**Kick-off: wheeled outdoor patrol robot**

Guarding firms want a robot that patrols car parks, depots and shopping centres by itself, so that one guard can watch several sites. We plan 100 a year.

**Duty**
- 10 hours of patrol on a charge, at 5 km/h or more.
- Short ramps of 15°, up and down. It must hold there with the power off.
- Crosses 30 mm drain edges. At least 120 mm ground clearance when standing.
- Turns within a 3.5 m radius and passes a 1.0 m gate.
- No more than 1.6 m long, 1.9 m high and 180 kg, for our vans and ramps.

**Watching**
- An all-round view from above 1.2 m.
- One close-up camera that can be aimed all round, and from 15° below level to 80° above.

**Surroundings**
- IP65, air from -10 to 40 °C.
- It must survive, and stay upright under, a 250 N sideways shove on the camera housing at 1.4 m. It must also take a 500 N kick low on the nose and a 200 N leaning hand on the body.
- One blow on a stop button ends driving and steering. The cameras stay on.

**Fixed interfaces**
- 24 V on board, with traction rated at 500 W, to suit our depots.
- The dock gives 48 V DC, 15 A, through two sprung floor contacts 44 mm apart, which can rise to 160 mm. Parking error is ±10 mm across and ±40 mm along.

**Money**
Works cost 22,000 euros, with no more than 60,000 euros of tooling in all.

**Shop**
We are a usual small vehicle and robot builder: machining, welding, sheet metal, printing, electronics and assembly in house or nearby. Suppliers cover castings, forgings, extrusions, laminates, every kind of plastic and rubber moulding, and finishing.

The designer's answer:

**1. What the brief asks of the chassis**

I plan for 155 kg, or 1,520 N.
- A 15° ramp asks 1,520 × sin 15° × 0.21 m = 83 N m at the wheels, and about 91 with rolling drag.
- A 30 mm edge in front of a 210 mm radius wheel asks 760 N × 108/180 = 456 N of push, or 96 N m.
- For bumps I take three times the static wheel load: 3 × 380 = 1,140 N.

**2. Four wheels, front steering, rear drive**

- Three wheels would be cheaper. Midway along, the half track shrinks to 160 mm, and a shove of 1,520 × 0.16/1.4 = 174 N tips the robot. That fails the 250 N.
- Skid steering saves the linkage. On a 930 mm wheelbase and 640 mm track, the tyres resist turning with 0.7 × 1,520 × 0.465 = 495 N m, while their grip can turn the robot with only 0.7 × 1,520 × 0.32 = 340 N m.
- Four wheels with steered fronts give 1,520 × 0.32/1.4 = 347 N before tipping, if the springs were rigid.

**3. One motor and a bought transaxle**

- The 500 W motor gives 1.6 N m at 3,000 rpm. Through 40:1 at 90% that is 57 N m rated, with 120 peak. Ramps and edges therefore use the peak, for short spells.
- 75 rpm on 210 mm tyres is 5.9 km/h.
- The 6 N m spring-applied brake holds 240 N m at the axle.
- Two hub motors would need two controllers and two brakes. The cost aim favours one scooter-type unit with an open differential.

**4. Ten hours from 30 kg of battery**

Two 12.8 V, 120 Ah lithium iron phosphate blocks in series store 3.07 kWh, or 307 W for ten hours. Computers, router, cameras, lamps and relays take about 120 W, which leaves some 185 W for driving. Lead batteries with the same usable energy would weigh over 100 kg and break the mass limit. The blocks stand side by side, low between the axles.

**5. Springs that keep four wheels down**

Without springs, one wheel on a 30 mm edge can swing the head by 30/640 × 1,400 = 66 mm. If a rear wheel lifts, the open differential spins it.
- In front are double wishbones of 22 × 3 mm steel tube, with about 42 mm of wheel travel each way. A pivoted beam is cheaper, but passes each blow to the mast.
- Behind, a trailing arm carries the transaxle, with about 33 mm each way. It hardly twists, so an edge under one rear wheel still leans the body, and the front springs then keep all four wheels down.
- All four dampers are one bought type with two spring rates. Threaded collars set the ride height.
- At 1,140 N on a front wheel, the section to watch is the lower ball joint's M12 shank: 1,140 × 26 mm / 94 mm³ = 315 MPa. Mild steel would yield at 235, so the joints are ordered with shanks of grade 8.8, which yields at 640. That is for one bump: repeated, they swing the thread by ±105 MPa, about twice its endurance, so its life must be worked out or the shank thickened.

**6. Steering that holds without a brake**

Turning both front tyres at rest takes about 0.7 × 760 N × 54 mm = 29 N m, for 145 mm tyres that stand 16 mm outside the kingpin's line. The linkage brings that to 29 × 55/65 = 25 N m at the crank. A 60 W worm gearmotor gives 30 rated and 38 peak, and the worm holds its angle. At lock the wheels stand at 27° and 20°, so the outer one runs on 930/sin 20° = 2.7 m.

**7. A riveted box as the frame**

- The battery tray, two bulkheads, the nose beam and the mast's pedestal are 4 mm 5052 sheet, riveted together. A welded tube frame needs a large fixture and machining after welding. Here only the small milled 6061 blocks that carry the pivots are precise.
- The mast is a 120 × 5 mm 6061 tube. At its foot the shove gives 250 × 707 mm / 42,000 mm³ = 4 MPa, of some 240. Two 12 mm struts widen its base.
- The PVC tube above slips over it. At its thin socket the shove gives 250 × 335 / 35,300 = 2.4 MPa, of some 45.

**8. One dry room instead of many sealed boxes**

Sealing each computer and controller to IP65 costs a housing and glands every time. Instead, three decks roof the wet underside, and foam closes the gaps to the body. The computers, controller and fuses stand above, under a hood with two key locks. The hood's sponge tube pushes back with 50 N/m × 2.7 m = 135 N, which five bonded bows carry out to the skirts.

**9. Panels chosen to save tooling money**

An injection tool for a hood 1,050 mm long would use up the budget, and laminating takes many hours a piece.
- The hood and rear cover are vacuum-formed ASA, finishing 3 and 4 mm thick.
- The undercut body is rotomoulded HDPE, 5 mm.
- Only the detailed sensor panel and head shell get injection moulds.
- HDPE grows. A change of 25 °C moves 424 mm between screws by 1.6 mm, so 12 mm holes run round 9 mm steel sleeves. The nose stands on rubber mounts.

**10. Fixed eyes and one that turns**

- Six cameras at 60° spacing look out at 1,429 mm. The zoom camera stands above them.
- Pan uses a stepper and a 5:1 belt, 0.3 N m. Accelerating about 1 kg needs some 0.03 N m, and the lip seal takes more. A slip ring makes the turn endless.
- Tilt is driven directly, with 0.06 N m. The 190 g camera's offset asks 0.19 × 9.81 × 7 mm = 0.013 N m, plus seal drag.

**11. Current, stop and dock**

- A 60 A breaker feeds the contactor and the fuse block through 16 mm² leads.
- Key switch and stop button lie in series with the contactor, the brake and the steering relay. The camera supply bypasses them.
- The motor leads cross the swing arm's pivot in a loop. The head's cables run inside the mast and part at a plug.
- Two nickel-plated copper plates, 32 mm wide with about 92 mm of flat, lie at 140 mm. Charging takes 28.8 × 20/48 = 12 A, or about 13 with the converter's losses.

**Making, at 100 a year**
- Frame, decks and nose guard: laser and brake. Flat blanks need no tools.
- Pivot blocks, knuckles, damper bridge: milled from plate or bar.
- Hubs, axles, sleeves, collar: turned.
- Wishbones and swing arm: sawn, notched, welded, zinc plated. Eyes are reamed after welding.
- Camera yoke, intercom pod, small covers: sintered PA12, with no mould to pay for.
- Gaskets: laser-cut closed-cell EPDM.
- Bought: wheels, dampers, transaxle, steering motor, ball joints, bearings, cameras, computers.

**Assembly and service**
1. Rivet the tray, bulkheads, nose beam and pedestal, and fit the wired charge contacts.
2. Hang the swing arm, rear dampers, transaxle and rear wheels.
3. Fit the front corners, tie rods and damper bridge.
4. Fit the skid plate and guard, then clamp in the batteries.
5. Lower the body, then fit the side foam, the decks with their units, and the sensor panel.
6. Bolt on the mast and rear cover, then the bench-built head and camera.
7. Lock the hood on last. For service, the sensor panel and its stay come off first. Then the front deck, and after it the main deck, lift out with their units once the leads are unplugged.

**Check against the brief**
- 10 hours: the energy budget closes on the level without the front brakes' draw: 8 N m of drag at 75 rpm is 63 W, or about 90 from the battery. To be tested with that draw, ramps, cold and ageing.
- 5 km/h: met, 5.9.
- 15° up: met on peak torque, 91 of 120 N m. It is over the 57 N m rating, so long ramps are out. Rear drive also needs friction near 0.5: wet ramps and the motor's heating are to be tested.
- 15° down and holding: torque met, 83 of 240 N m, grip missed. Only the rear wheels brake, through an open differential, and I estimate a need for friction of 0.65. Wet ramps are not assured. Before release the front wheels must get spring-applied brakes too: with all four wheels held, the need falls to tan 15° = 0.27. Their torque and their seats must still be worked out, as the front hubs turn only 3 mm from the knuckles. They draw on the driving energy.
- 30 mm edges: met on peak torque, 96 N m; grip and wheel contact to be tested with the anti-roll bar fitted.
- Clearance: met, 140 mm between the wheels and 129 under the lower ball joints, less the tyres' sink, which is to be measured.
- Radius: met, 2.7 m at the outer wheel and under 2.9 m over its tyre.
- Gate: met, about 780 mm with wheels straight and about 905 at full lock.
- Length, height, mass: sizes met at 1,406 mm and 1,662 mm. The planned 155 kg leaves 25 for the front brakes, anti-roll bar and battery heater; the parts' masses must still be added up.
- View: heights met, 1,429 mm and above. Pan met, endless. Tilt range met, -20° to 90°; its torque against cold seals is to be measured. All-round picture to be tested.
- IP65: to be tested.
- -10 to 40 °C: to be tested. The steering driver and lamp LEDs run closest to their limits. The batteries mustn't be charged below 0 °C, so they must get a heater, which the model lacks.
- 250 N shove: the tubes are met, a clear margin against tipping is missed. The stiff swing arm takes the lean first, so a rear wheel lifts at about 760 × 0.32/1.4 = 174 N. Then the robot leans on its front springs, and I estimate that it tips near 270. This thin margin is to be tested. Before release the front must get an anti-roll bar. Its stiffness must still be worked out, as it may cost wheel contact on edges, and so must its way past the dampers and tie rods. The model doesn't have this bar or the front brakes yet.
- 500 N kick: missed. The guard's block backs only 98 of its 184 mm, so 500 × 133 mm / 261 mm³ = 255 MPa, over the 235 of its S235. The guard must grow to 5 mm, which gives 163, and a kick on its corner must be worked out.
- 200 N hand: about 9 MPa in a bow; the hood's skin and the rear cover are to be tested.
- Stop: met by the circuit.
- 24 V and 500 W: met, with 25.6 V nominal and a 500 W motor.
- Dock: met, about 13 of 15 A at 140 mm. The parking errors use 10 of 16 mm across and 40 of 46 along.
- Cost and tooling: not costed; both sums are due before release. The single transaxle, tool-free sheet parts, formed panels and printed covers serve them.
- Trade-off: the batteries lie under the main deck, so changing them is depot work.

design.py (build123d, millimetres) builds the pieces and their assembly, and ends with product, the parts list, where each made piece names the folder of its shop programs. Its other words: bodies: what moves as one, the first standing still; joins: how the copies of a body hold; joints: a tree, each at 0 in the pose drawn; stops: copies that meet at the end of a range; loops: pins that close a linkage; couples: gears, screws, belts and cables; rolls: how it runs on the floor; springs: their two ends; order: each copy with the way it comes from, and how far; show: about six seconds of the product at work; along: threaded on before the wire is fixed; bends: pressed aside as the other moves; yearly: how many are made in a year; spec: the ratings, loads, sizes and flows of such a product; drives: what moves each axis; tools: tool points with their payload; unit: two parts of one bought reducer or screw; harnesses: wires and cables with their ends, holds and runs, cut to length. Part 1 of 6:

FILE: design.py
"""Wheeled outdoor patrol robot. The nose points to -y, its left side to +x; the origin lies on the floor under the front axle."""

import math
from functools import cache

from build123d import *


X, Y, Z = Vector(1, 0, 0), Vector(0, 1, 0), Vector(0, 0, 1)
SIDES = {"left": 1, "right": -1}
BOTH = (1, -1)

# ---------------------------------------------------------------- Axes and pose
WHEELBASE, TRACK, TYRE_R = 930, 640, 210
CRANK_LOCK, CRANK_POSE = 30, -21  # at the lock the inner wheel turns 27 degrees and the outer 20, on a radius of 2.7 m
PAN_POSE, TILT_POSE, TILT_RANGE = 72, -10, (-20, 90)
MAST_Y, TILT_Z = 912, 1605

# ---------------------------------------------------------------- Body panels
# Each row is a rib of the left half, nose first; each column is a crease that runs round the panel.
HOOD_WALL, COVER_WALL, BODY_WALL = 3, 4, 5
BODY_FLOOR, COVER_TOP, SADDLE_TOP, HOOD_TOP = 196, 632, 643, 760
HOOD_RIBS = [  # edge, top of the skirt, shoulder, spine
    [(0, -266, 706), (0, -264, 723), (0, -150, 768), (0, -120, 771)],
    [(127, -204, 707), (126, -202, 724), (118, -135, 760), (40, -110, 771)],
    [(168, -160, 671), (166, -159, 689), (135, -105, 760), (50, -70, 771)],
    [(222, -40, 660), (220, -39, 678), (166, 25, 758), (40, 40, HOOD_TOP)],
    [(252, 27, 654), (250, 28, 672), (185, 105, 757), (40, 115, HOOD_TOP)],
    [(378, 251, 484), (376, 252, 502), (262, 372, 642), (40, 375, SADDLE_TOP)],
    [(341, 628, 522), (339, 627, 539), (222, 640, SADDLE_TOP), (40, 640, SADDLE_TOP)],
    [(210, 776, 632.3), (209, 775, 640), (194, 756, SADDLE_TOP), (40, 690, SADDLE_TOP)],
    [(167, 780, 632.5), (166, 779, 642), (140, 765, SADDLE_TOP), (28, 705, SADDLE_TOP)],
    [(0, 784, 632.5), (0, 783, 642), (0, 768, SADDLE_TOP), (0, 712, SADDLE_TOP)]]
HOOD_RADII = [20, 20, 20, 20, 90, 60, 30, 12, 12, 20], [6, 24], 0.5  # across the ribs, across the creases, and how much rounder the inside is
COVER_RIBS = [
    [(0, 120, 500), (0, 121, 515), (0, 250, COVER_TOP), (0, 330, COVER_TOP)],
    [(382, 246, 486), (381, 247, 496), (254, 330, COVER_TOP), (40, 350, COVER_TOP)],
    [(386, 290, 451), (384, 290, 468), (256, 385, COVER_TOP), (40, 430, COVER_TOP)],
    [(365, 640, 479), (363, 640, 496), (214, 640, COVER_TOP), (40, 640, COVER_TOP)],
    [(354, 741, 489), (352, 741, 506), (196, 775, COVER_TOP), (40, 775, COVER_TOP)],
    [(305, 951, 514), (303, 950, 531), (160, 950, COVER_TOP), (40, 950, COVER_TOP)],
    [(129, 1119, 614), (128, 1118, 627), (118, 1104, COVER_TOP), (35, 1070, COVER_TOP)],
    [(0, 1119, 614), (0, 1118, 627), (0, 1104, COVER_TOP), (0, 1072, COVER_TOP)]]
COVER_RADII = [20, 16, 20, 200, 200, 40, 24, 20], [6, 16], 1.5
BODY_RIBS = [  # belly, chin edge, top of the wheel well, arch lip, ridge, valley, rim, lid
    [(0, -56, 332), (0, -135, 332), (0, -167, 410), (0, -171, 419), (0, -196, 478), (0, -147, 533), (0, -223, 664), (0, -165, 700)],
    [(30, -52, 332), (95, -83, 332), (106, -122, 440), (108, -142, 451), (102, -160, 492), (102, -105, 561), (96, -168, 664), (66, -118, 700)],
    [(34, -44, 333), (103, -65, 336), (114, -80, 448), (135, -135, 459), (127, -152, 496), (128, -94, 568), (121, -154, 664), (88, -104, 700)],
    [(38, -30, 338), (184, -38, 358), (186, -46, 464), (216, -114, 483), (203, -125, 506), (204, -63, 589), (192, -113, 664), (122, -62, 700)],
    [(40, 36, 350), (200, 34, 362), (200, 38, 472), (280, 25, 503), (275, 26, 523), (258, 32, 583), (251, 26, 649), (140, 48, 700)],
    [(40, 62, 350), (154, 62, 358), (156, 66, 474), (300, 70, 510), (297, 72, 526), (286, 77, 565), (277, 72, 614), (160, 96, 652)],
    [(40, 116, 348), (152, 116, 352), (152, 122, 478), (323, 121, 517), (319, 123, 531), (314, 126, 545), (306, 124, 575), (190, 145, 600)],
    [(40, 180, 288), (156, 180, 290), (160, 184, 425), (362, 221, 439), (368, 233, 447), (373, 243, 461), (378, 251, 479), (200, 265, 500)],
    [(40, 238, BODY_FLOOR), (150, 238, BODY_FLOOR), (236, 242, BODY_FLOOR), (366, 296, 200), (377, 312, 255), (382, 296, 425), (384, 289, 446), (200, 305, 470)],
    [(40, 622, BODY_FLOOR), (150, 622, BODY_FLOOR), (240, 622, BODY_FLOOR), (338, 624, 202), (353, 604, 255), (361, 630, 450), (363, 640, 474), (200, 630, 510)],
    [(40, 736, 455), (150, 736, 455), (240, 736, 456), (345, 736, 457), (348, 736, 468), (349, 737, 473), (352, 741, 484), (200, 725, 540)],
    [(40, 930, 479), (150, 930, 479), (220, 932, 480), (296, 940, 482), (299, 944, 493), (300, 946, 498), (303, 950, 509), (200, 900, 580)],
    [(35, 975, 486), (85, 996, 490), (106, 1014, 494), (125, 1030, 497), (126, 1054, 529), (127, 1096, 585), (128, 1116, 609), (95, 1060, 655)],
    [(0, 978, 487), (0, 997, 490), (0, 1014, 494), (0, 1030, 497), (0, 1054, 529), (0, 1096, 585), (0, 1116, 609), (0, 1060, 655)]]
BODY_RADII = [18, 12, 8, 26, 26, 16, 30, 40, 26, 24, 22, 40, 40, 20], [8, 8, 8, 8, 10, 8], 1.4
# Openings as left halves in plan: x, y, corner radius
BELLY_OPENING = [(83, -66, 11), (83, -29, 8), (178, -29, 28), (178, 29, 28), (142, 29, 8), (132, 38, 11), (83, 38, 8), (83, 225, 8), (193, 225, 11), (193, 661, 11), (160, 661, 8), (160, 800, 11), (100, 800, 8), (100, 1006, 11)]
TOP_OPENING = [(162, -260), (162, -115, 8), (182, -103, 14), (222, 35, 20), (345, 262, 20), (330, 640, 20), (272, 930, 20), (116, 1098, 20)]
HATCH_OPENING = [(400, 100), (400, 272), (377, 272), (371, 308, 8), (346, 308, 8), (312, 612, 20), (190, 715, 20)]
FACE = Plane((0, -162, 559), x_dir=(1, 0.57, 0), z_dir=(0.57, -1, -0.58))  # left half of the overhanging face
CHIN = Plane((0, -170, 418), x_dir=(1, 0.54, 0), z_dir=(0.54, -1, -0.41))
TAIL = Plane((0, 1075, 557), x_dir=(-1, 0, 0), z_dir=(0, 0.8, -0.6))
TOP_OPENING_FLOOR = [(-270, 655), (-90, 655), (26, 634), (289, 431), (640, 459), (950, 515), (1100, 607)]  # y, z
FACE_NOTCH, NOTCH_FLOOR = [(0, -167), (162, -100, 11), (162, -260), (-162, -260), (-162, -100, 11)], 565
TAIL_PORTS, PORT_D = {"left camera": (-50, 14), "right camera": (50, 14), "left ranger": (-66, -24), "right ranger": (66, -24), "key": (0, 10)}, 22.3  # 22 mm panel holes to IEC 60947-5-1
STOP_AT = Vector(-95, 1025, COVER_TOP)  # on top, behind the mast, where a standing person strikes it
HOOD_LOCKS, LOCK_L, LOCK_REACH = [Vector(0, 75, HOOD_TOP), Vector(0, 738, SADDLE_TOP)], 14, 25
COVER_SCREWS = [(s * 120, 738) for s in BOTH]
AERIALS = [(s * 150, 836) for s in BOTH]
AERIAL_SEAL, AERIAL_GROOVE = (18, 2), (2.7, 1.5)  # bore and cord of the O-ring under an aerial's foot, width and depth of its groove
HOOD_SEAL_D, COVER_SEAL_D = 14, 12  # sponge seals inside the skirts, as left halves; the hood's is a soft tube, squeezed by a third
HOOD_SEAL = [(1, -255, 713.5), (61, -226.5, 713.5), (121.5, -194.5, 711.5), (129, -187.5, 713.5), (163, -145, 683), (177.5, -122.5, 663), (181, -109.5, 671.5), (211, -44, 664),
             (243, 27.5, 655), (302.5, 132.5, 574), (368, 251, 483.5), (374.5, 273.5, 480), (368.5, 304, 483), (362, 307, 500.5), (361, 336, 500), (347, 465.5, 510.5),
             (331.5, 624, 528.5), (289, 672.5, 565), (254.5, 713.5, 592), (223, 729, 617.5), (200, 759, 633.5), (186.5, 764, 634.5)]
COVER_SEAL = [(352, 245, 493), (363, 268, 473), (376.5, 271.5, 468), (378, 290, 451), (356, 650, 481), (345, 744, 491), (296, 948, 518), (129, 1105, 617), (112, 1105, 623)]
# Bows, bonded across the inside of the hood, carry the pull of its two locks out to the seal in its skirts
BOW_T, BOW_SPINE, BOW_TIP, BOW_R = 10, 44, 20, 22
HOOD_BOWS = {  # y and z under the spine, lean, depth, then shoulder and tip in the bow's own plane
    "Brow bow": ((52, 756.8), 0, 40, (168.5, -3.2), (250, -92)),
    "Slope bow": ((275, 684.6), -24, 45, (229.7, -4.8), (330, -143)),
    "Front bow": ((400, SADDLE_TOP - HOOD_WALL), 0, 45, (253.8, -1.9), (330, -95)),
    "Middle bow": ((510, SADDLE_TOP - HOOD_WALL), 0, 45, (237.8, -1.5), (318, -86)),
    "Rear bow": ((620, SADDLE_TOP - HOOD_WALL), 0, 45, (222, -1.1), (300, -72))}

# Sensor panel and chevron, as left halves seen from the front
PANEL_OUTLINE = [(0, 559), (171, 607), (180, 662), (160, 682), (128, 711), (0, 711)]
PANEL_GAP, PANEL_T = 4, 4  # a foam gasket fills the gap to the body
PANEL_FILLET = 3  # behind the centre crease
PANEL_GASKET = [*PANEL_OUTLINE[:3], (166, 662), (160, 615), (0, 573)]
LAMP_BAND = [(0, 665), (122, 665), (138, 680), (120, 701), (0, 701)]
LAMP_X, LAMP_Z, LAMP_PITCH, LAMP_D, LAMP_LENS_L = 66, 683, 31, 18, 15
LAMP_DIAMOND, PANEL_STEP = (22, 16, 5), 0.8  # the second lamp lies in a sunk diamond: half width, half height, corner; the point under the windows is sunk as deep
EYES_X, EYES_Z, WINDOW, WINDOW_SEAT, PANE_T = (35, 137), 630, (46, 34, 9), 2.2, 2
EYE_OPENING, GATE_PAD = (18, 11, 6), (6, 9, 2.2)  # behind a window: half width, half height, corner; under it, a pad for the gate: half width, length, height
CHEVRON_OUTLINE = [(0, 280), (99, 280), (100, 366, 12), (46, 404, 20), (0, 387)]
CHEVRON_T, CHEVRON_SCREW = 8.5, (45, 368)

# ---------------------------------------------------------------- Frame
SHEET, BEND_R, FLANGE, GAUGE = 4, 5, 34, 22  # GAUGE: from a flange's back to its holes
SETBACK = SHEET + BEND_R
BAY_Y, BAY_HALF_LENGTH, BAY_HALF_WIDTH, FRAME_TOP = 443, 179, 185, 470  # battery bay
BAY_FLOOR, DECK_TOP = BODY_FLOOR + SHEET, FRAME_TOP + SHEET
BAY_FRONT, BAY_REAR = BAY_Y - BAY_HALF_LENGTH - SHEET, BAY_Y + BAY_HALF_LENGTH + SHEET  # outer faces of the bulkheads
RIVET_ROW = BAY_HALF_LENGTH + GAUGE
RIVET_HOLE, WALL_RIVETS_Z, FLOOR_RIVETS_X = 6.2, (240, 335, 430), (-120, 0, 120)
SILL_SCREW = (212, 150)  # from the middle of the bay
BODY_SCREWS = [(s * SILL_SCREW[0], BAY_Y + e * SILL_SCREW[1], BODY_FLOOR) for e in (-1, 1) for s in BOTH]
NOSE_SCREWS, NOSE_FLOOR = [(s * 22, -94) for s in BOTH], BODY_RIBS[0][0][2]  # rubber mounts carry the body's nose
TAIL_SCREWS, TONGUE_SCREWS, TONGUE_HALF = [(s * 22, -34) for s in BOTH], [(s * 36, 982) for s in BOTH], 58  # the rear deck ties the body's tail to the pedestal
LIMITER_D, LIMITER_HOLE = 9, 12  # the body's screws clamp steel sleeves, round which the shell can shrink and grow
NOSE_HALF, NOSE_RIVETS_Z = 45, (235, 335, 435)  # inside the nose plates
NOSE_ROW = NOSE_HALF + GAUGE
STAY_Y, STAY_HALF, STAY_TOP = -60, 100, 665
STAY_SCREWS = [(s * NOSE_ROW, STAY_Y + GAUGE) for s in BOTH]
BRIDGE_SCREWS = [(s * NOSE_ROW, y) for s in BOTH for y in (-10, 10)]
FRONT_DECK_SCREWS = [(s * NOSE_ROW, y) for s in BOTH for y in (36, 216)]
MAIN_DECK_SCREWS = [(s * 160, BAY_Y + e * RIVET_ROW) for e in (-1, 1) for s in BOTH]
PANEL_SCREWS, PANEL_PILLAR = [Vector(s * 86, STAY_Y, z) for s in BOTH for z in (622, 648)], 75
PANEL_BOSSES = [p - Y * PANEL_PILLAR for p in PANEL_SCREWS]
PEDESTAL_HALF, PEDESTAL_END, PEDESTAL_FLOOR = 96, 1000, 505  # outside the side plates
PEDESTAL_ROW = PEDESTAL_HALF - GAUGE
PEDESTAL_RIVETS_Z, PEDESTAL_RIVETS_Y = (320, 380, 440), (820, 960)
PLATE_T = 8
DECK_JOINT, DECK_END, DECK_HALF, REAR_DECK_Z = BAY_FRONT - 26, 722, 205, PEDESTAL_FLOOR + SHEET  # the three decks roof the belly's opening
PLATE_TOP = COVER_TOP - COVER_WALL
PEDESTAL_TOP = PLATE_TOP - PLATE_T
PLATE_SCREWS = [(s * PEDESTAL_ROW, y) for s in BOTH for y in (790, 985)]
STRUT_X, STRUT_T, STRUT_TOP_Y, STRUT_SCREWS_Z = 148, 12, DECK_END - 13, (400, 435)  # two struts take the mast's sideways moment
STRUT_SCREWS = [(s * STRUT_X, STRUT_TOP_Y) for s in BOTH]
GUARD_LINE, GUARD_HALF, GUARD_T = [(-119, 326), (-141, 280), (-141, 196), (-111, 144)], 92, 4
GUARD_SLOPE = Plane((0, *GUARD_LINE[2]), x_dir=X, z_dir=(Vector(0, *GUARD_LINE[3]) - Vector(0, *GUARD_LINE[2])).cross(X))
GUARD_SCREWS = [(41, -18), (-41, -18), (0, -42)]
GUARD_BLOCK_SCREWS = [(s * 22, 188) for s in BOTH]  # x, z
CONTACT_AT, CONTACT_BLOCK = (0, 180, 145), (2 * NOSE_HALF, 90, 29)  # the charge plates under it are the lowest thing between the wheels
CONTACT_X, CONTACT_SCREW_Y, CONTACT_SIDE_SCREWS = 22, 28, [(-14, 21), (14, 21)]

# ---------------------------------------------------------------- Suspension and steering, left side
LOWER_PIVOT, LOWER_BALL = Vector(66, 0, 186), Vector(291, 0, 143)
UPPER_PIVOT, UPPER_BALL = Vector(72, 0, 302), Vector(279, 0, 280)
BLOCK_Y, BLOCK_T, EAR_R = 70, 20, 16  # pivot blocks
BLOCK_TOP = UPPER_PIVOT.Z + EAR_R
BLOCK_SCREWS_Z, SHELF_SCREW_X = (224, 264), 35
EYE_D, EYE_BORE, EYE_L, SLEEVE_D, SLEEVE_BORE, SLEEVE_L = 30, 24, 28, 20, 10.2, 32
SPIGOT_L = 14  # each sleeve goes on into a bored seat, 20 H7, which takes its bending; the through bolt only clamps it
EYE_Y = BLOCK_Y + (BLOCK_T + SLEEVE_L) / 2
LEG_D, LEG_WALL, LEG_SWEEP = 22, 3, 30
HEAD_HALF, HEAD_T, HEAD_SETBACK = 16, 22, 26  # the block in which a wishbone's legs meet
LEG_ROOT = EYE_Y + 8.5  # where a leg's centre line crosses the pivot axis
LEG_L = (LEG_ROOT - HEAD_HALF) / math.sin(math.radians(LEG_SWEEP))
STUD_H, BALL_D, SHANK_L = 24, 18, 46  # ball joint: centre to collar, ball, centre to the shank's end
LUG_T, LUG_H, LUG_X = 4, 19, 104  # damper lugs
REAR_LUG_HALF = 16.3  # over the rear lugs: 1 mm of room at the damper's eye takes up the welding, and the screw draws it shut
BRIDGE_H = 30
DAMPER_TOP = Vector(120, 0, FRAME_TOP + BRIDGE_H / 2)
DAMPER_EYE_W, DAMPER_STROKE, SPRING_SEAT = 23.6, 20, 108  # the stroke is each way from ride height
SPRING_D, SPRING_COILS, SPRING_FITTED, SPRING_FREE = 46, 9, 157, 181
SPRING_WIRES = {"Front": 6, "Rear": 5.3}  # 23 and 13 N/mm: as fitted they push 550 and 320 N, which carries the robot at ride height
BUMP_D, BUMP_L, BUMP_SQUEEZE = 25, 40, 12  # a polyurethane bump stop grips each damper's rod, and cushions the end of its stroke
KNUCKLE_X = (266, 302)
TIE_BALL = Vector(276, 65, 203)  # at this height the toe changes by 0.3 degrees at most over 25 mm of bump or droop
FINE_PITCH = 1.25  # at a tie rod's outer end, against 1.75 at its inner: a turn of the rod sets the toe by 0.45 degrees
CRANK_AT, CRANK_BALL, CRANK_T = Vector(0, -22, 266), Vector(17, 55, -STUD_H), 25
STEER_SHAFT, STEER_KEY, STEER_KEY_L = 20, 6, 22  # key to DIN 6885, 69 MPa at the peak torque
STEER_SCREWS = [(x, y) for x in (-26, 26) for y in (-26, 26)]
SWING_PIVOT, RAIL_X, RAIL = Vector(0, 675, 175), 186, (30, 20, 2.5)  # RAIL: width, height, wall
RAIL_L, CROSS_Y, AXLE_BOLT_Y = 305, 830, 35
SWING_LUG_X = RAIL_X - (SLEEVE_L + BLOCK_T) / 2
SWING_LUG_SCREWS_Z = (228, 274)
REAR_DAMPER_FOOT, REAR_DAMPER_LEAN = Vector(130, CROSS_Y, SWING_PIVOT.Z + RAIL[1] / 2 + LUG_H), 17
LOWER_ARM = Plane(LOWER_PIVOT, x_dir=LOWER_BALL - LOWER_PIVOT, z_dir=(LOWER_BALL - LOWER_PIVOT).cross(Y))
DAMPER_FOOT = LOWER_ARM.from_local_coords((LUG_X, 0, HEAD_T / 2 + LUG_H))
DAMPER_L = (DAMPER_TOP - DAMPER_FOOT).length
REAR_DAMPER_TOP = REAR_DAMPER_FOOT + Z.rotate(Axis.X, REAR_DAMPER_LEAN) * DAMPER_L
MOTOR_OFFSET, AXLE_RATIO = Vector(0, 15, 112), 40  # 5.9 km/h at 3000 rpm

# ---------------------------------------------------------------- Wheels: z runs outward from the tyre's middle
RIM_SEAT_R, RIM_HALF, RIM_FACE, HUB_FACE, HUB_SPIGOT = 101.5, 50, 48, 33, 48  # 8 inch rim
WHEEL_BOLTS, WHEEL_PCD = 5, 64
TREAD_PITCHES = 44
AXLE_D, AXLE_KEY, AXLE_NUT_Z, AXLE_WASHER_T, AXLE_END = 20, 6, 24, 5, 45  # bearings 6004 and key to DIN 6885

# ---------------------------------------------------------------- Mast and head: profiles are radius and height above the floor
MAST_D, MAST_WALL, MAST_SPAN = 120, 5, (636, 1065)
MAST_SEAT = 118.5  # both ends are turned, which cleans up the tube's ovality
RADOME_D, RADOME_WALL, RADOME_SPAN, RADOME_SOCKET = 125, 4.8, (995, 1266), MAST_SEAT + 0.3
COLLAR_D, COLLAR_TOP, COLLAR_PCD, COLLAR_SCREWS = 158, 693, 140, 6
COLLAR_BORE, COLLAR_SEAL = MAST_SEAT + 0.3, (155.2, 3)  # a glue line, and the seat and cord of the O-ring in the rear cover's hole
COLLAR_LIP_D, COLLAR_GROOVE = 157.2, (PLATE_TOP + 1, PLATE_TOP + 4.6)  # the lip keeps the O-ring above the lead-in
LEAD_IN_L, LEAD_IN_ANGLE, LEAD_IN_RADII = 2, 20, (0.5, 2)  # under the cover's hole, rounded at its mouth and at the bore
RADOME_SCREWS_Z, POD_SCREWS_Z, POD_CABLE_Z, POD_CABLE_D = (1012, 1048), (754, 954), 835, 25  # on the back
HEAD_WALL, HEAD_RIM, NECK_TOP = 3, 1482, RADOME_SPAN[1] + 2.5
NECK_FILLET = HEAD_WALL / 2  # the inside corners of the neck, which the radome's chamfer clears
HEAD_CORE = [(0, 1236), (65, 1236), (85, 1259, 6), (94, 1300), (103, 1350), (106, 1400)]
HEAD_SKIN = [(0, 1294), (100, 1294), (107, 1346, 400), (112.2, 1410, 400), (113.5, HEAD_RIM)]
HEAD_ARCH, HEAD_STEP = [(-54, 1288), (-25, 1349, 8), (25, 1349, 8), (54, 1288)], [(-67.5, 1288), (-54, 1306), (130, 1306), (130, 1288)]  # the skin's edge, from the front and the side
PANORAMA_R, PANORAMA_Z, BEACON_R, BEACON_Z, BEACON_HOLE = 112.6, 1429, 113.1, 1455, 6
LOCATOR_R, LOCATOR_Z, LOCATOR_DIP = 95.3, 1307, 10
BEZEL_D, BEZEL_SEAT, BEZEL_L, PORTHOLE_D = 44, 10, 12, 28.5
BEZEL_HOLE, BEZEL_PAD, PANORAMA_DIP = 35, 4.3, 1  # each bezel's cone is glued into a countersink, which a pad inside the shell makes 3.5 wide all round
BEACON_RING, BEACON_BOARD_Z, TROUGH_FOOT = (86, 102.5), BEACON_Z + 3, BEACON_Z - 5.5  # a ring board roofs a black trough, in which one LED lies behind each lens
BEACON_SCREW_R = 95
PANORAMA_LENS_D, STEREO_LENS_D, LENS_HOLDER_L = 20, 14, 8
BOOT_D, BOOT_BORE, BOOT_L = 34, PANORAMA_LENS_D - 0.5, 20  # black foam shuts the head's own light out between each lens and its pane
PANORAMA_ANGLES, BEACON_ANGLES, POST_ANGLES = range(0, 360, 60), range(15, 360, 30), (30, 90, 210, 270)
CAMERA_BOARD, CAMERA_SCREW, CAMERA_L = 32, 14, 24  # board camera with M12 lens
CAMERA_SCREWS = [(s * CAMERA_SCREW, s * CAMERA_SCREW) for s in BOTH]
PILLAR_FOOT, PILLAR_R, PILLAR_ANGLES, PILLARS, NECK_TIE_R = 1271, 81, (90, 210, 330), (75, 50), 44
HEAD_BOARD_Z, HEAD_BOARD_D, BOARD_T = PILLAR_FOOT + PILLARS[0], 176, 1.6
CARRIER_FOOT, CARRIER_TOP, CARRIER_R, LID_SCREW_R = HEAD_BOARD_Z + BOARD_T + PILLARS[1], 1448, 72, 59.5
GASKET_T, GASKET_FITTED = 6, 4  # closed-cell EPDM foam
LID_SEAT, LID_UNDER, LID_TOP = HEAD_RIM + GASKET_FITTED, 1498, 1519
BELT_PITCH, PAN_TEETH, MOTOR_TEETH, BELT_W, PAN_MOTOR_Y = 2, 100, 20, 6, 49.2  # GT2 belt, 232 long
PULLEY_Z, PULLEY_L, BRACKET_Z, BRACKET_T, PAN_MOTOR_SCREW = 1461, 18, 1455, 4, 13  # the pulley's set screw lies below the lid's skirt; NEMA 14 face
BRACKET_POSTS, MOTOR_POSTS = [(s * 42, -14) for s in BOTH], [(s * 30, PAN_MOTOR_Y) for s in BOTH]
BRACKET_TURN, PULLEY_TURN, HOME_R = 60, -12, 27
LOOP_POST, LOOP_POST_D = Vector(-31, -4, 1403), 10  # the lid's service loop is tied to the eye of this post, which keeps its pull off the plugs
SPINDLE_D, SPINDLE_BORE, SPINDLE_PCD, YOKE_FLOOR = 20, 8, 36, 1528  # bearings 6804
PAN_SEAL, TILT_SEAL, SERVO_SEAL = (22, 32, 7), (15, 21, 3), (8, 12, 3)  # lip seals: shaft, bore, width
UPSTAND_TOP = LID_TOP + 3  # keeps the water on the lid away from the seal
BEARING_TOP = UPSTAND_TOP - PAN_SEAL[2]
BEARING_FOOT = BEARING_TOP - 14
DRUM_R, DRUM_HALF, DRUM_FLAT, LENS_D = 57, 29.5, 51, 42
DRUM_SEAT_D = 20.94  # press fit of a bearing 6801 in nylon
TILT_MOTOR, TILT_SCREW, TRUNNION_WALL = (35, 15), 11, (34, 41)  # diameter and length
TRUNNION_FORK = TILT_SEAL[0] + 0.3  # open at the top: the trunnion is pressed into its bearing while an anvil reaches into the empty drum, and drops in with it
# One cheek of the yoke is a closed box round the tilt servo and the plugs: a lip seal on the shaft, a capped gasket outside, wire seals at its foot
CHEEK_R, CHEEK_FOOT, CHEEK_RIM, CHEEK_WALL = 27.5, YOKE_FLOOR - 4, 8.5, (DRUM_HALF + 1, DRUM_HALF + 5)
ROTOR_FACE, SERVO_SHAFT_L, SERVO_FLAT = CHEEK_WALL[1] + 0.5, 12.5, 3.2
CHEEK_BACK, CHEEK_CAP_T = ROTOR_FACE + TILT_MOTOR[1], 2
CHEEK_SCREWS = [Vector(-CHEEK_BACK, s * y, z) for s in BOTH for y, z in ((21.5, TILT_Z + 12.5), (CHEEK_R - 2.5, 1570), (11, CHEEK_FOOT + 2.5))]
CHEEK_PORTS = [Vector(-CHEEK_WALL[0], s * 7, YOKE_FLOOR + 9) for s in BOTH]
TILT_STOP_R, TILT_STOP_ANGLE, TILT_OVERRUN = 30, -70, 3  # a screw in the yoke runs in a groove of the drum
YOKE_SCREWS = [(s * 14, YOKE_FLOOR + 5) for s in BOTH]  # on the back

# ---------------------------------------------------------------- Equipment on the decks: place, then screws about it
FOOT_T = 3
BATTERY, BATTERY_X, BATTERY_POST_Y, CLAMP_ROD_Y = (175, 345, 222), 91, 130, 50
POST_WINDOW_Y = (478, 605)  # the main deck's windows, whose edges stand clear of the battery leads
BATTERY_PAD, BATTERY_PAD_Z = (40, 60, 8), 310
COMPUTERS = {"navigation": (42, 128), "panorama": (-42, 128), "zoom": (-112, 128)}
COMPUTER_SCREWS = [(0, -79), (0, 79)]
ROUTER_AT, ROUTER_SCREWS = (112, 128), [(0, -69), (0, 69)]
CONTROLLER_AT, CONTROLLER_SCREWS = (0, 530), [(-38, -58), (38, 58)]
CONTACTOR_AT, CONTACTOR_SCREWS = (212, 440), [(-34, 0), (34, 0)]
BREAKER_AT, BREAKER_SCREWS = (208, 540), [(-44, 0), (44, 0)]
FUSE_BLOCK_AT, FUSE_BLOCK_SCREWS = (-215, 490), [(-20, -62), (20, 62)]
CHARGER_AT, CHARGER_SCREWS = (-215, 315), [(0, -62), (0, 62)]
NAVIGATOR_AT, NAVIGATOR_SCREWS = (215, 330), [(-36, 0), (36, 0)]
CONTROL_AT, CONTROL_BOARD, STANDOFF_L = (0, 365), (150, 90), 12
CONTROL_SCREWS = [(x, y) for x in (-70, 0, 70) for y in (-40, 40)]
CONTROL_COVER_SCREWS, COVER_ROOM, COVER_EAR = [(s * 89, e * 45) for s in BOTH for e in BOTH], (78, 62, 33), 12  # room: half width, half length, height
SEAL_Y, SEAL_HALF, SEAL_TOP = 66, 73, 25
CLIP_AT, CLIP_PILLAR, CLIP_EYE = (16, BAY_Y + RIVET_ROW), 45, Vector(15, 0, 9.5)
LEAD_PORTS = {"steering": (0, 184, 4), "charge": (0, 204, 6.5), "traction": (31, 689, 11)}  # x, y and the hole in the foam, where leads leave the dry room
LAMP_BOARD, LAMP_SCREW, LAMP_DEPTH = (26, 42), 17, 22
TIES = {  # bridges for cable ties: the point on the sheet's face, the way the cables run, and the face's normal
    "Main deck": {**{f"{side} {k}": ((s * 138, y, DECK_TOP), Y, Z) for side, s in SIDES.items() for k, y in enumerate((385, 495, 590), 1)}, "middle": ((56, 530, DECK_TOP), Y, Z),
                  "supply 1": ((-161, 350, DECK_TOP), Y, Z), "supply 2": ((-95, 278, DECK_TOP), X, Z), "supply 3": ((-5, 278, DECK_TOP), X, Z), "feed": ((0, 603, DECK_TOP), X, Z)},
    "Left nose plate": {"riser": ((NOSE_HALF, 195, 300), Z, -X)},
    "Left pedestal side": {"drop": ((PEDESTAL_HALF - SHEET, 690, 390), Z, -X), "left coax": ((PEDESTAL_HALF, 755, 556), Y, X)},
    "Right pedestal side": {"right coax": ((-PEDESTAL_HALF, 755, 556), Y, -X)}}
TIE_MOUNTS, TIE_MOUNT_H = {"mast": (-20, 815), "tail 1": (55, 815), "tail 2": (0, 940)}, 5  # on the pedestal's floor, whose underside is wet

# ---------------------------------------------------------------- Standard parts
PITCH = {2: 0.4, 2.5: 0.45, 3: 0.5, 4: 0.7, 5: 0.8, 6: 1, 8: 1.25, 10: 1.5, 12: 1.75}
TAP_DRILL = {3: 2.5, 4: 3.3, 5: 4.2, 6: 5, 8: 6.8, 10: 8.5, 12: 10.2}
CLEAR = {2.5: 2.9, 3: 3.4, 4: 4.5, 5: 5.5, 6: 6.6, 8: 9, 10: 11}
CAP_HEAD = {2.5: 4.5, 3: 5.5, 4: 7, 5: 8.5, 6: 10, 8: 13}  # ISO 4762
BUTTON_HEAD = {3: (5.7, 1.65), 4: (7.6, 2.2), 5: (9.5, 2.75), 6: (10.5, 3.3), 8: (14, 4.4)}  # ISO 7380
PAN_HEAD = {2.2: (4.2, 1.8), 2.9: (5.5, 2.4)}
HEXAGON = {3: 5.5, 4: 7, 5: 8, 6: 10, 8: 13, 10: 16, 12: 18, 16: 19, 22: 26}
LOCK_NUT = {5: (4.7, 6.2), 6: (5.2, 7), 8: (6.8, 9.2), 10: (8.4, 11.4), 12: (10.8, 14.4)}  # ISO 7040
CLINCH_HOLE, STANDOFF_HOLE = 8.7, 4.2


# ================================================================ Modelling helpers
def outline(points, plane=Plane.XY):
    """A sketch through corners (u, v), or (u, v, radius) where they are rounded."""
    turn = sum(a[0] * b[1] - b[0] * a[1] for a, b in zip(points, [*points[1:], points[0]]))
    with BuildSketch(plane) as sketch:
        Polygon(*[p[:2] for p in (points if turn > 0 else points[::-1])], align=None)
        for u, v, radius in (p for p in points if len(p) > 2):
            fillet(sketch.vertices().sort_by_distance((u, v, 0))[0], radius)
    return sketch.sketch


def oblong(u0, u1, v0, v1, radius=0):
    """The corners of a rectangle."""
    return [(u, v, radius) if radius else (u, v) for u, v in ((u0, v0), (u1, v0), (u1, v1), (u0, v1))]


def whole(half):
    """A symmetric outline from the corners on one side of u = 0."""
    return [*half, *((-u, *rest) for u, *rest in half[::-1] if u)]


def prism(points, axis, start, end, mode=Mode.ADD, draft=0):
    """Extrudes an outline along "x" (corners y, z), "y" (x, z) or "z" (x, y), or along a plane's normal."""
    plane, way = {"x": (Plane.YZ, X), "y": (Plane.XZ, Y), "z": (Plane.XY, Z)}[axis] if isinstance(axis, str) else (axis, axis.z_dir)
    return extrude(outline(points, Plane(plane.origin + way * start, plane.x_dir, plane.z_dir)), amount=end - start, dir=way, taper=draft, mode=mode)


def turned(profile, plane=Plane.XY, mode=Mode.ADD):
    """Revolves a profile (radius, height) about a plane's normal."""
    return revolve(outline(profile, Plane(plane.origin, plane.x_dir, -plane.y_dir)), Axis(plane.origin, plane.z_dir), mode=mode)


def bosses(points, way, d, length, mode=Mode.ADD):
    """A cylinder from each point along way."""
    with Locations(*[facing(p, way) for p in points]):
        Cylinder(d / 2, length, align=(Align.CENTER, Align.CENTER, Align.MIN), mode=mode)


def holes(points, way, d, depth):
    bosses(points, way, d, depth, Mode.SUBTRACT)


def blind(points, way, d, depth):
    """Drilled holes with the drill's point under their depth."""
    for p in points:
        turned([(0, 0), (d / 2, 0), (d / 2, depth), (0, depth + 0.3 * d)], Plane(p, z_dir=way), Mode.SUBTRACT)


def tapped(points, way, d, depth, fine=None):
    """Blind threads, with the tap drill three pitches deeper; fine: a pitch other than the coarse one."""
    core, end = (round(d - fine, 1) if fine else TAP_DRILL[d]) / 2, depth + 3 * (fine or PITCH[d])
    for p in points:
        turned([(0, 0), (d / 2, 0), (d / 2, depth), (core, depth), (core, end), (0, end + 0.6 * core)], Plane(p, z_dir=way), Mode.SUBTRACT)


def folded(line, t, radius):
    """The section of a bent sheet whose metal lies to the left of line."""
    points = [Vector(p) for p in line]
    ways = [(b - a).normalized() for a, b in zip(points, points[1:])]
    near, far = [], []
    for p, a, b in zip(points, ways[:1] + ways, ways + ways[-1:]):
        q, turn = p + Z.cross(a + b) * (t / (1 + a.dot(b))), a.cross(b).Z
        near.append((p.X, p.Y, radius + t * (turn > 0)) if abs(turn) > 1e-6 else (p.X, p.Y))
        far.append((q.X, q.Y, radius + t * (turn < 0)) if abs(turn) > 1e-6 else (q.X, q.Y))
    return near + far[::-1]


def inset(line, by):
    """A line of corners, moved to its left."""
    points = [Vector(p[:2]) for p in line]
    ways = [(b - a).normalized() for a, b in zip(points, points[1:])]
    moved = [(p + Z.cross(a + b) * (by / (1 + a.dot(b))), a.cross(b).Z) for p, a, b in zip(points, ways[:1] + ways, ways + ways[-1:])]
    return [(p.X, p.Y, *(radius - math.copysign(by, turn) for radius in corner[2:])) for (p, turn), corner in zip(moved, line)]


def flange(start, end, out, up, reach=None):
    """Bends a flange toward up from a frame sheet's edge; start and end lie on the face outside the bend."""
    plane = Plane(start, x_dir=out, z_dir=out.cross(up))
    prism(folded([(-1, 0), (SETBACK, 0), (SETBACK, reach or FLANGE)], SHEET, BEND_R), plane, 0, (Vector(end) - Vector(start)).dot(plane.z_dir))


def facing(at, way, x=None):
    """The place at a point, with its z along way."""
    return Location(Plane(at, x_dir=x, z_dir=way))


def other_side(p, side=-1):
    x, y, z = Vector(p)
    return Vector(side * x, y, z)


def on_plane(plane, x, z, lift=0):
    """The point that is seen at x, z from the front, lift above a slanted plane."""
    return Vector(x, (lift - (Vector(x, 0, z) - plane.origin).dot(plane.z_dir)) / plane.z_dir.Y, z)


def rounded(line, radii, creases=None):
    """Control points of straight runs with a blend at each corner; a radius counts square to the crease through that corner."""
    runs, shares = [b - a for a, b in zip(line, line[1:])], [(0, 0)]
    for before, after, radius, crease in zip(runs, runs[1:], radii, creases or [Vector()] * len(radii)):
        a, b = (run - crease * run.dot(crease) for run in (before, after))
        cut = max(radius * math.tan(math.radians(a.get_angle(b)) / 2), 1.5)
        shares.append((cut / a.length, cut / b.length))
    steps = [run * min(1, 0.9 / (a[1] + b[0])) for run, a, b in zip(runs, shares, [*shares[1:], (0, 0)])]
    points = [line[0]]
    for corner, (a, b), before, after in zip(line[1:], shares[1:], steps, steps[1:]):
        points += [(points[-1] + corner - before * a) / 2, corner - before * a, corner, corner + after * b]
    return [*points, (points[-1] + line[-1]) / 2, line[-1]]


def skin(ribs, radii, wall=0):
    """Weighted control points of a faceted surface with round creases, lofted through ribs on both sides; wall moves it inward."""
    ribs = [[Vector(p) for p in rib] for rib in ribs] + [[other_side(p) for p in rib] for rib in ribs[-2:0:-1]]
    across = radii[0] + radii[0][-2:0:-1]
    ribs = list(zip(*(rounded([*line[-2:], *line, *line[:3]], across[-1:] + across + across[:2])[5:-7] for line in zip(*ribs))))
    net = [rounded(rib, radii[1], [(q - p).normalized() for p, q in zip(before[1:], after[1:])]) for before, rib, after in zip(ribs, ribs[1:], ribs[2:])]
    count, last = len(net) - 1, len(net[0]) - 1

    @cache
    def inward(i, j):
        if i % 2 or j % 2:
            a, b = (inward(i, j - 1), inward(i, j + 1)) if j % 2 else (inward(i - 1, j), inward(i + 1, j))
            return (a + b) / (1 + a.normalized().dot(b.normalized()))
        return (net[i][min(j + 1, last)] - net[i][max(j - 1, 0)]).cross(net[(i + 1) % count][j] - net[(i - 1) % count][j]).normalized()

    return [[(p + inward(i, j) * wall, 1 / inward(i, j).length) for j, p in enumerate(rib)] for i, rib in enumerate(net)]


def lining(ribs, radii, wall):
    """The inside of a shell, whose creases are a little rounder."""
    return skin(ribs, (radii[0], [radius + radii[2] for radius in radii[1]]), wall)


def facets(net):
    patches = [[rib[j:j + 3] for rib in net[i:i + 3]] for i in range(0, len(net) - 1, 2) for j in range(0, len(net[0]) - 1, 2)]
    return [Face.make_bezier_surface(*([[pair[k] for pair in row] for row in patch] for k in (0, 1))) for patch in patches]


def crown(net, column):
    """Faces that close a crease straight across, from left to right."""
    line, half = [rib[column] for rib in net], len(net) // 2
    tips = [Edge.make_bezier(*(p for p, _ in line[i:i + 3]), weights=[w for _, w in line[i:i + 3]]) for i in (0, half)]
    ends = [Face(Wire([tip, Edge.make_line(tip @ 1, tip @ 0)])) for tip in tips if tip.length > (tip @ 1 - tip @ 0).length + 1e-7]
    return ends + facets([[(p, w), (other_side(p), w)] for p, w in line[2:half + 1]])


def trimmed(net):
    """The same skin with its lowest band upright, as the router leaves it."""
    return [[(Vector(rib[2][0].X, rib[2][0].Y, p.Z), rib[2][1]) for p, _ in rib[:2]] + rib[2:] for rib in net]


def panel(ribs, radii, wall, closed=True):
    """A shell of even wall: open at its first crease, and closed over the last or open there too."""
    net, under = trimmed(skin(ribs, radii)) if closed else skin(ribs, radii), lining(ribs, radii, wall)
    rims = [face for k in ((0,) if closed else (0, -1)) for face in facets([[a[k], b[k]] for a, b in zip(net, under)])]
    return Solid(Shell(facets(net) + facets(under) + rims + (crown(net, -1) + crown(under, -1) if closed else [])))


def polar(radius, angle, z=0):
    return Vector(radius * math.cos(math.radians(angle)), radius * math.sin(math.radians(angle)), z)


def circle_of(count, d, z=0, start=0):
    return [polar(d / 2, start + 360 * k / count, z) for k in range(count)]


def level(points, z, about=(0, 0)):
    """Points in plan, set at a height."""
    return [Vector(about[0] + x, about[1] + y, z) for x, y in points]


def radial(radius, angle, z):
    """The plane that looks outward from the mast's axis, with its x level."""
    return Plane(polar(radius, angle, z), x_dir=polar(1, angle + 90), z_dir=polar(1, angle))


# ================================================================ Body panels, on the body's own datum
HOOD_HOLES = [(HOOD_LOCKS, PORT_D)]
COVER_HOLES = [(level(points, COVER_TOP), d) for points, d in ((AERIALS, 13), (COVER_SCREWS, 7), ([(0, HOOD_LOCKS[1].Y)], 25))] + [([STOP_AT], PORT_D)]
COVER_MAST_HOLE = COLLAR_D + 2
COVER_MOUTH_R = COVER_MAST_HOLE / 2 + LEAD_IN_L * math.tan(math.radians(LEAD_IN_ANGLE))
COVER_BORE = [(COVER_MOUTH_R + 1, PLATE_TOP), (COVER_MOUTH_R, PLATE_TOP, LEAD_IN_RADII[0]), (COVER_MAST_HOLE / 2, PLATE_TOP + LEAD_IN_L, LEAD_IN_RADII[1]), (COVER_MAST_HOLE / 2, COVER_TOP + 1)]


def make_hood():
    with BuildPart() as hood:
        add(panel(HOOD_RIBS, HOOD_RADII, HOOD_WALL), clean=False)
        for points, d in HOOD_HOLES:
            holes([Vector(p) + Z for p in points], -Z, d, 8)
    return hood.part


def make_bow(name):
    depth, shoulder, tip = HOOD_BOWS[name][2:]
    back = [tip, shoulder, (BOW_SPINE, 0)]
    with BuildPart() as bow:
        prism(whole([(BOW_SPINE, 0), (*shoulder, BOW_R), (*tip, 2), (*inset(back, BOW_TIP)[0], 5), (*inset(back, depth)[1], 2 * BOW_R)]), "y", -BOW_T / 2, BOW_T / 2)
    return bow.part


def make_brow_bow():
    return make_bow("Brow bow")


def make_slope_bow():
    return make_bow("Slope bow")


def make_front_bow():
    return make_bow("Front bow")


def make_middle_bow():
    return make_bow("Middle bow")


def make_rear_bow():
    return make_bow("Rear bow")


def make_rear_cover():
    with BuildPart() as cover:
        add(panel(COVER_RIBS, COVER_RADII, COVER_WALL), clean=False)
        prism(whole(HATCH_OPENING), "z", 400, 700, Mode.SUBTRACT)
        turned([(0, PLATE_TOP - 1), *COVER_BORE, (0, COVER_TOP + 1)], Plane(Y * MAST_Y), Mode.SUBTRACT)
        for points, d in COVER_HOLES:
            holes([Vector(p) + Z for p in points], -Z, d, 8)
    return cover.part


def chevron_screws(lift):
    """Place and outward direction of the two screws behind the chevron."""
    return [(other_side(on_plane(CHIN, *CHEVRON_SCREW) + CHIN.z_dir * lift, s), other_side(CHIN.z_dir, s)) for s in BOTH]


BODY_HOLES = [([Vector(p) - Z for p in BODY_SCREWS + level(NOSE_SCREWS, NOSE_FLOOR)], Z, LIMITER_HOLE), *(([at], -way, 3.5) for at, way in chevron_screws(2)),
              *(([TAIL.from_local_coords((*p, 1)) for p in points], -TAIL.z_dir, d) for points, d in ((TAIL_PORTS.values(), PORT_D), (TAIL_SCREWS, LIMITER_HOLE)))]


def make_body():
    with BuildPart() as body:
        add(panel(BODY_RIBS, BODY_RADII, BODY_WALL, closed=False), clean=False)
        with BuildPart(mode=Mode.SUBTRACT):
            prism(whole(TOP_OPENING), "z", 400, 720)
            prism([(-270, 720), *TOP_OPENING_FLOOR, (1100, 720)], "x", -400, 400, Mode.INTERSECT)
            prism(FACE_NOTCH, "z", NOTCH_FLOOR, 720)
            prism(whole(BELLY_OPENING), "z", 150, 720)
            for points, way, d in BODY_HOLES:
                bosses(points, way, d, 10)
    return body.part


def window_plane(x, side=1):
    at = on_plane(FACE, x, EYES_Z, PANEL_GAP + PANEL_T)
    return Plane(other_side(at, side), x_dir=other_side(FACE.x_dir, side), z_dir=other_side(FACE.z_dir, side))


def eye_seat(x):
    """Where the board of a front camera lies."""
    return on_plane(FACE, x, EYES_Z, PANEL_GAP) + Y * (CAMERA_L + 7)


# Each headlamp looks straight ahead through a sleeve in the slanted face; these are the places of their boards.
LAMP_SEATS = [on_plane(FACE, LAMP_X + (k - 1.5) * LAMP_PITCH, LAMP_Z, PANEL_GAP) + Y * LAMP_DEPTH for k in range(4)]
LAMP_POSTS = [seat + Z * s * LAMP_SCREW for seat in LAMP_SEATS for s in BOTH]

def make_sensor_panel():
    front, (wide, high, corner), play = PANEL_GAP + PANEL_T, WINDOW, 1.2
    (eye_u, eye_v, eye_r), (pad_u, pad_l, pad_h) = EYE_OPENING, GATE_PAD
    with BuildPart() as face:
        # Posts for the cameras and lamp boards, bosses for the pillars and sleeves for the lenses
        for at in (eye_seat(x) + Vector(u, 0, v) for x in EYES_X for u, v in CAMERA_SCREWS):
            turned([(0, 7), (0.8, 7), (0.88, 0), (2.1, 0), (2.5, 40), (0, 40)], Plane(at, z_dir=-Y))
        for at in PANEL_BOSSES[:2]:
            turned([(2.5, 0), (4.5, 0), (5, 45), (2, 45), (2.5, 6)], Plane(at, z_dir=-Y))
        for at in LAMP_POSTS:
            turned([(0, 9), (1.1, 9), (1.2, 0), (2.7, 0), (3.1, 40), (0, 40)], Plane(at, z_dir=-Y))
        for at in LAMP_SEATS:
            turned([(0, 3), (LAMP_D / 2 + 2, 3), (LAMP_D / 2 + 2.5, 40), (0, 40)], Plane(at, z_dir=-Y))
        split(bisect_by=FACE.offset(PANEL_GAP + 1), keep=Keep.BOTTOM)
        loft([Face(Wire.make_polygon([on_plane(FACE, x * size, EYES_Z + (z - EYES_Z) * size, lift) for x, z in PANEL_OUTLINE])) for lift, size in ((PANEL_GAP, 1), (front, 0.999))], ruled=True)
        loft([outline(oblong(by - pad_u, pad_u - by, by - eye_v - pad_l, 0), Plane(on_plane(FACE, EYES_X[0], EYES_Z, PANEL_GAP - deep), FACE.x_dir, FACE.z_dir)) for deep, by in ((0, 0), (pad_h, 1))])
        with BuildPart(mode=Mode.SUBTRACT):
            prism(LAMP_BAND, "y", -280, -60)
            split(bisect_by=FACE.offset(front - 1.5), keep=Keep.TOP)
        with BuildPart(mode=Mode.SUBTRACT):
            u, v, tip = LAMP_DIAMOND
            prism([(LAMP_SEATS[1].X + du, LAMP_Z + dv, tip) for du, dv in ((u, 0), (0, v), (-u, 0), (0, -v))], "y", -280, -60)
            split(bisect_by=FACE.offset(front - 1.5 - PANEL_STEP), keep=Keep.TOP)
        with BuildPart(mode=Mode.SUBTRACT):
            prism(oblong(0, 200, 550, PANEL_OUTLINE[1][1] - 1), "y", -280, -60)
            split(bisect_by=FACE.offset(front - PANEL_STEP), keep=Keep.TOP)
        for x in EYES_X:
            with BuildPart(mode=Mode.SUBTRACT):
                extrude(outline(oblong(-wide / 2 - play, wide / 2 + play, -high / 2 - play, high / 2 + play, corner + play), window_plane(x).offset(-WINDOW_SEAT / 2)), amount=4, dir=Y, both=True)
                split(bisect_by=FACE.offset(front - WINDOW_SEAT), keep=Keep.TOP)
                extrude(outline(oblong(-eye_u, eye_u, -eye_v, eye_v, eye_r), window_plane(x)), amount=9, dir=Y)
        for at in LAMP_SEATS:
            turned([(0, 0), (LAMP_D / 2 + 0.15, 0), (LAMP_D / 2 - 0.25, 40), (0, 40)], Plane(at, z_dir=-Y), Mode.SUBTRACT)
        mirror(about=Plane.YZ)
        fillet(face.edges().sort_by_distance(on_plane(FACE, 0, EYES_Z, PANEL_GAP))[0], PANEL_FILLET)
    return face.part


def make_panel_gasket():
    back = FACE.offset(PANEL_GAP)
    with BuildPart() as gasket:
        prism([tuple(back.to_local_coords(on_plane(FACE, max(x, 2), z, PANEL_GAP)))[:2] for x, z in PANEL_GASKET], back, -GASKET_T, 0)
    return gasket.part


def sponge_cord(half, d, bend, shell):
    """A round seal that is laid through these points on the left, and likewise on the right; it lies flat where it is glued into its shell."""
    points = [Vector(p) for p in half] + [other_side(p) for p in half[::-1]]
    corners = rounded(points, [bend] * (len(points) - 2))
    with BuildPart() as cord:
        with BuildLine() as path:
            for k in range(0, len(corners) - 1, 4):
                Line(corners[k], corners[k + 2])
                if k + 4 < len(corners):
                    TangentArc(corners[k + 2], corners[k + 4], tangent=corners[k + 2] - corners[k])
        with BuildSketch(Plane(points[0], z_dir=points[1] - points[0])):
            Circle(d / 2)
        sweep(path=path.wire())
        add(shell, mode=Mode.SUBTRACT, clean=False)
    return cord.solids().sort_by(SortBy.VOLUME)[-1]


def make_camera_window():
    with BuildPart() as window:
        with BuildSketch():
            RectangleRounded(*WINDOW)
        extrude(amount=PANE_T)
    return window.part


def make_chevron():
    top, crease = (Vector(0, *p) for p in GUARD_LINE[:2])
    with BuildPart() as chevron:
        prism(CHEVRON_OUTLINE, "y", -200, -40)
        split(bisect_by=CHIN.offset(0.3 + CHEVRON_T), keep=Keep.BOTTOM)
        split(bisect_by=CHIN.offset(0.3), keep=Keep.TOP)
        prism([(top.Y - 0.7, top.Z + 2), (crease.Y - 2.1, crease.Z - 1), (-40, crease.Z - 1), (-40, top.Z + 2)], "x", -1, 110, Mode.SUBTRACT)
        at, way = chevron_screws(0)[0]
        holes([at], way, 2.3, CHEVRON_T - 0.8)
        mirror(about=Plane.YZ)
    return chevron.part


def make_nose_guard():
    with BuildPart() as guard:
        prism(folded(GUARD_LINE, GUARD_T, 4), "x", -GUARD_HALF, GUARD_HALF)
        for s in BOTH:
            prism([(s * GUARD_HALF, -8), (s * GUARD_HALF, -70), (s * 76, -70)], GUARD_SLOPE, -GUARD_T - 1, 1, Mode.SUBTRACT)
        holes([GUARD_SLOPE.from_local_coords(p) for p in GUARD_SCREWS], -GUARD_SLOPE.z_dir, CLEAR[6], GUARD_T)
    return guard.part


# ================================================================ Wheels
def make_tyre():
    lug = [(-11, -10), (-3, -12), (9, -8), (11, 2), (6, 12), (-5, 11), (-4, 3), (-10, -1)]
    sipe = [(-3, -5), (-1.5, -6.5), (4.5, 3.5), (3, 5)]
    bead = RIM_SEAT_R - 2.5  # stretched onto the rim
    casing = [(bead, RIM_HALF), (115, RIM_HALF), (122, 62, 12), (155, 75, 60), (193, 58, 12), (202, 20)]
    inside = [(bead, 40), (120, 44), (155, 63), (184, 49), (193, 20)]
    with BuildPart() as tyre:
        turned([*casing, *((r, -z, *e) for r, z, *e in casing[::-1] + inside), *inside[::-1]])
        for r in (130, 177):  # ribs round the sidewalls
            for s in BOTH:
                turned([(r - 2, s * 61), (r + 2, s * 61), (r + 1, s * 66.5), (r - 1, s * 66.5)])
        with BuildPart(mode=Mode.PRIVATE) as pitch:
            for row in range(-2, 3):
                hand = 1 if row % 2 else -1
                seat = Plane(polar(TYRE_R - 0.3 - 2.2 * row ** 2, row % 2 * 180 / TREAD_PITCHES, 24 * row), x_dir=polar(1, 90 + row % 2 * 180 / TREAD_PITCHES), z_dir=polar(1, row % 2 * 180 / TREAD_PITCHES, 0.15 * row))
                if abs(row) < 2:
                    prism([(u, hand * v) for u, v in lug], seat, -11, 0)
                else:
                    prism([(u, row / 2 * v) for u, v in ((-10, -8), (2, -12), (10, -7), (10, 15), (-10, 15))], seat, -17, 0)
                prism([(u, hand * v) for u, v in sipe], seat, -3, 0, Mode.SUBTRACT)
        with PolarLocations(0, TREAD_PITCHES):
            add(pitch.part)
    return tyre.part


def make_rim():
    barrel = [(RIM_SEAT_R, RIM_HALF), (114, RIM_HALF), (114, 56, 2), (106, 56, 2), (104, 51), (98, 50, 2), (95, 34)]
    well = [(RIM_SEAT_R, -10), (86, -3), (86, 24), (RIM_SEAT_R, 30)]  # the drop centre that lets the beads over the flange
    with BuildPart() as rim:
        turned([*barrel, (82, 28, 5), (82, -6, 5), (95, -12, 3), *((r, -z, *e) for r, z, *e in barrel[::-1]), *well])
        turned([(HUB_SPIGOT / 2, HUB_FACE), (44, HUB_FACE), (43, RIM_FACE, 2), (HUB_SPIGOT / 2, RIM_FACE)])
        holes([Z * 38.5], Z, HUB_SPIGOT + 1.2, 3)  # groove for the cap's barbs
        for k in range(WHEEL_BOLTS):
            spoke = radial(0, 360 * k / WHEEL_BOLTS, 0)
            prism([(-12, 34), (12, 34), (11, 47, 2), (-11, 47, 2)], spoke, 38, 99)
            prism([(-12, 34), (-10, 8, 3), (10, 8, 3), (12, 34)], spoke, 45, 84)
            prism(oblong(47, 92, -7, 7, 2), Plane.XY.rotated((0, 0, 360 * k / WHEEL_BOLTS)), 45.8, 47, Mode.SUBTRACT)  # a bead runs along each edge
        holes(circle_of(WHEEL_BOLTS, WHEEL_PCD, RIM_FACE), -Z, CLEAR[8], 20)
        holes(circle_of(WHEEL_BOLTS, WHEEL_PCD, RIM_FACE), -Z, 14, 7)
        bosses([(-89, 0, 28)], Vector(1, 0, 2), 8, 22)  # valve
    return rim.part
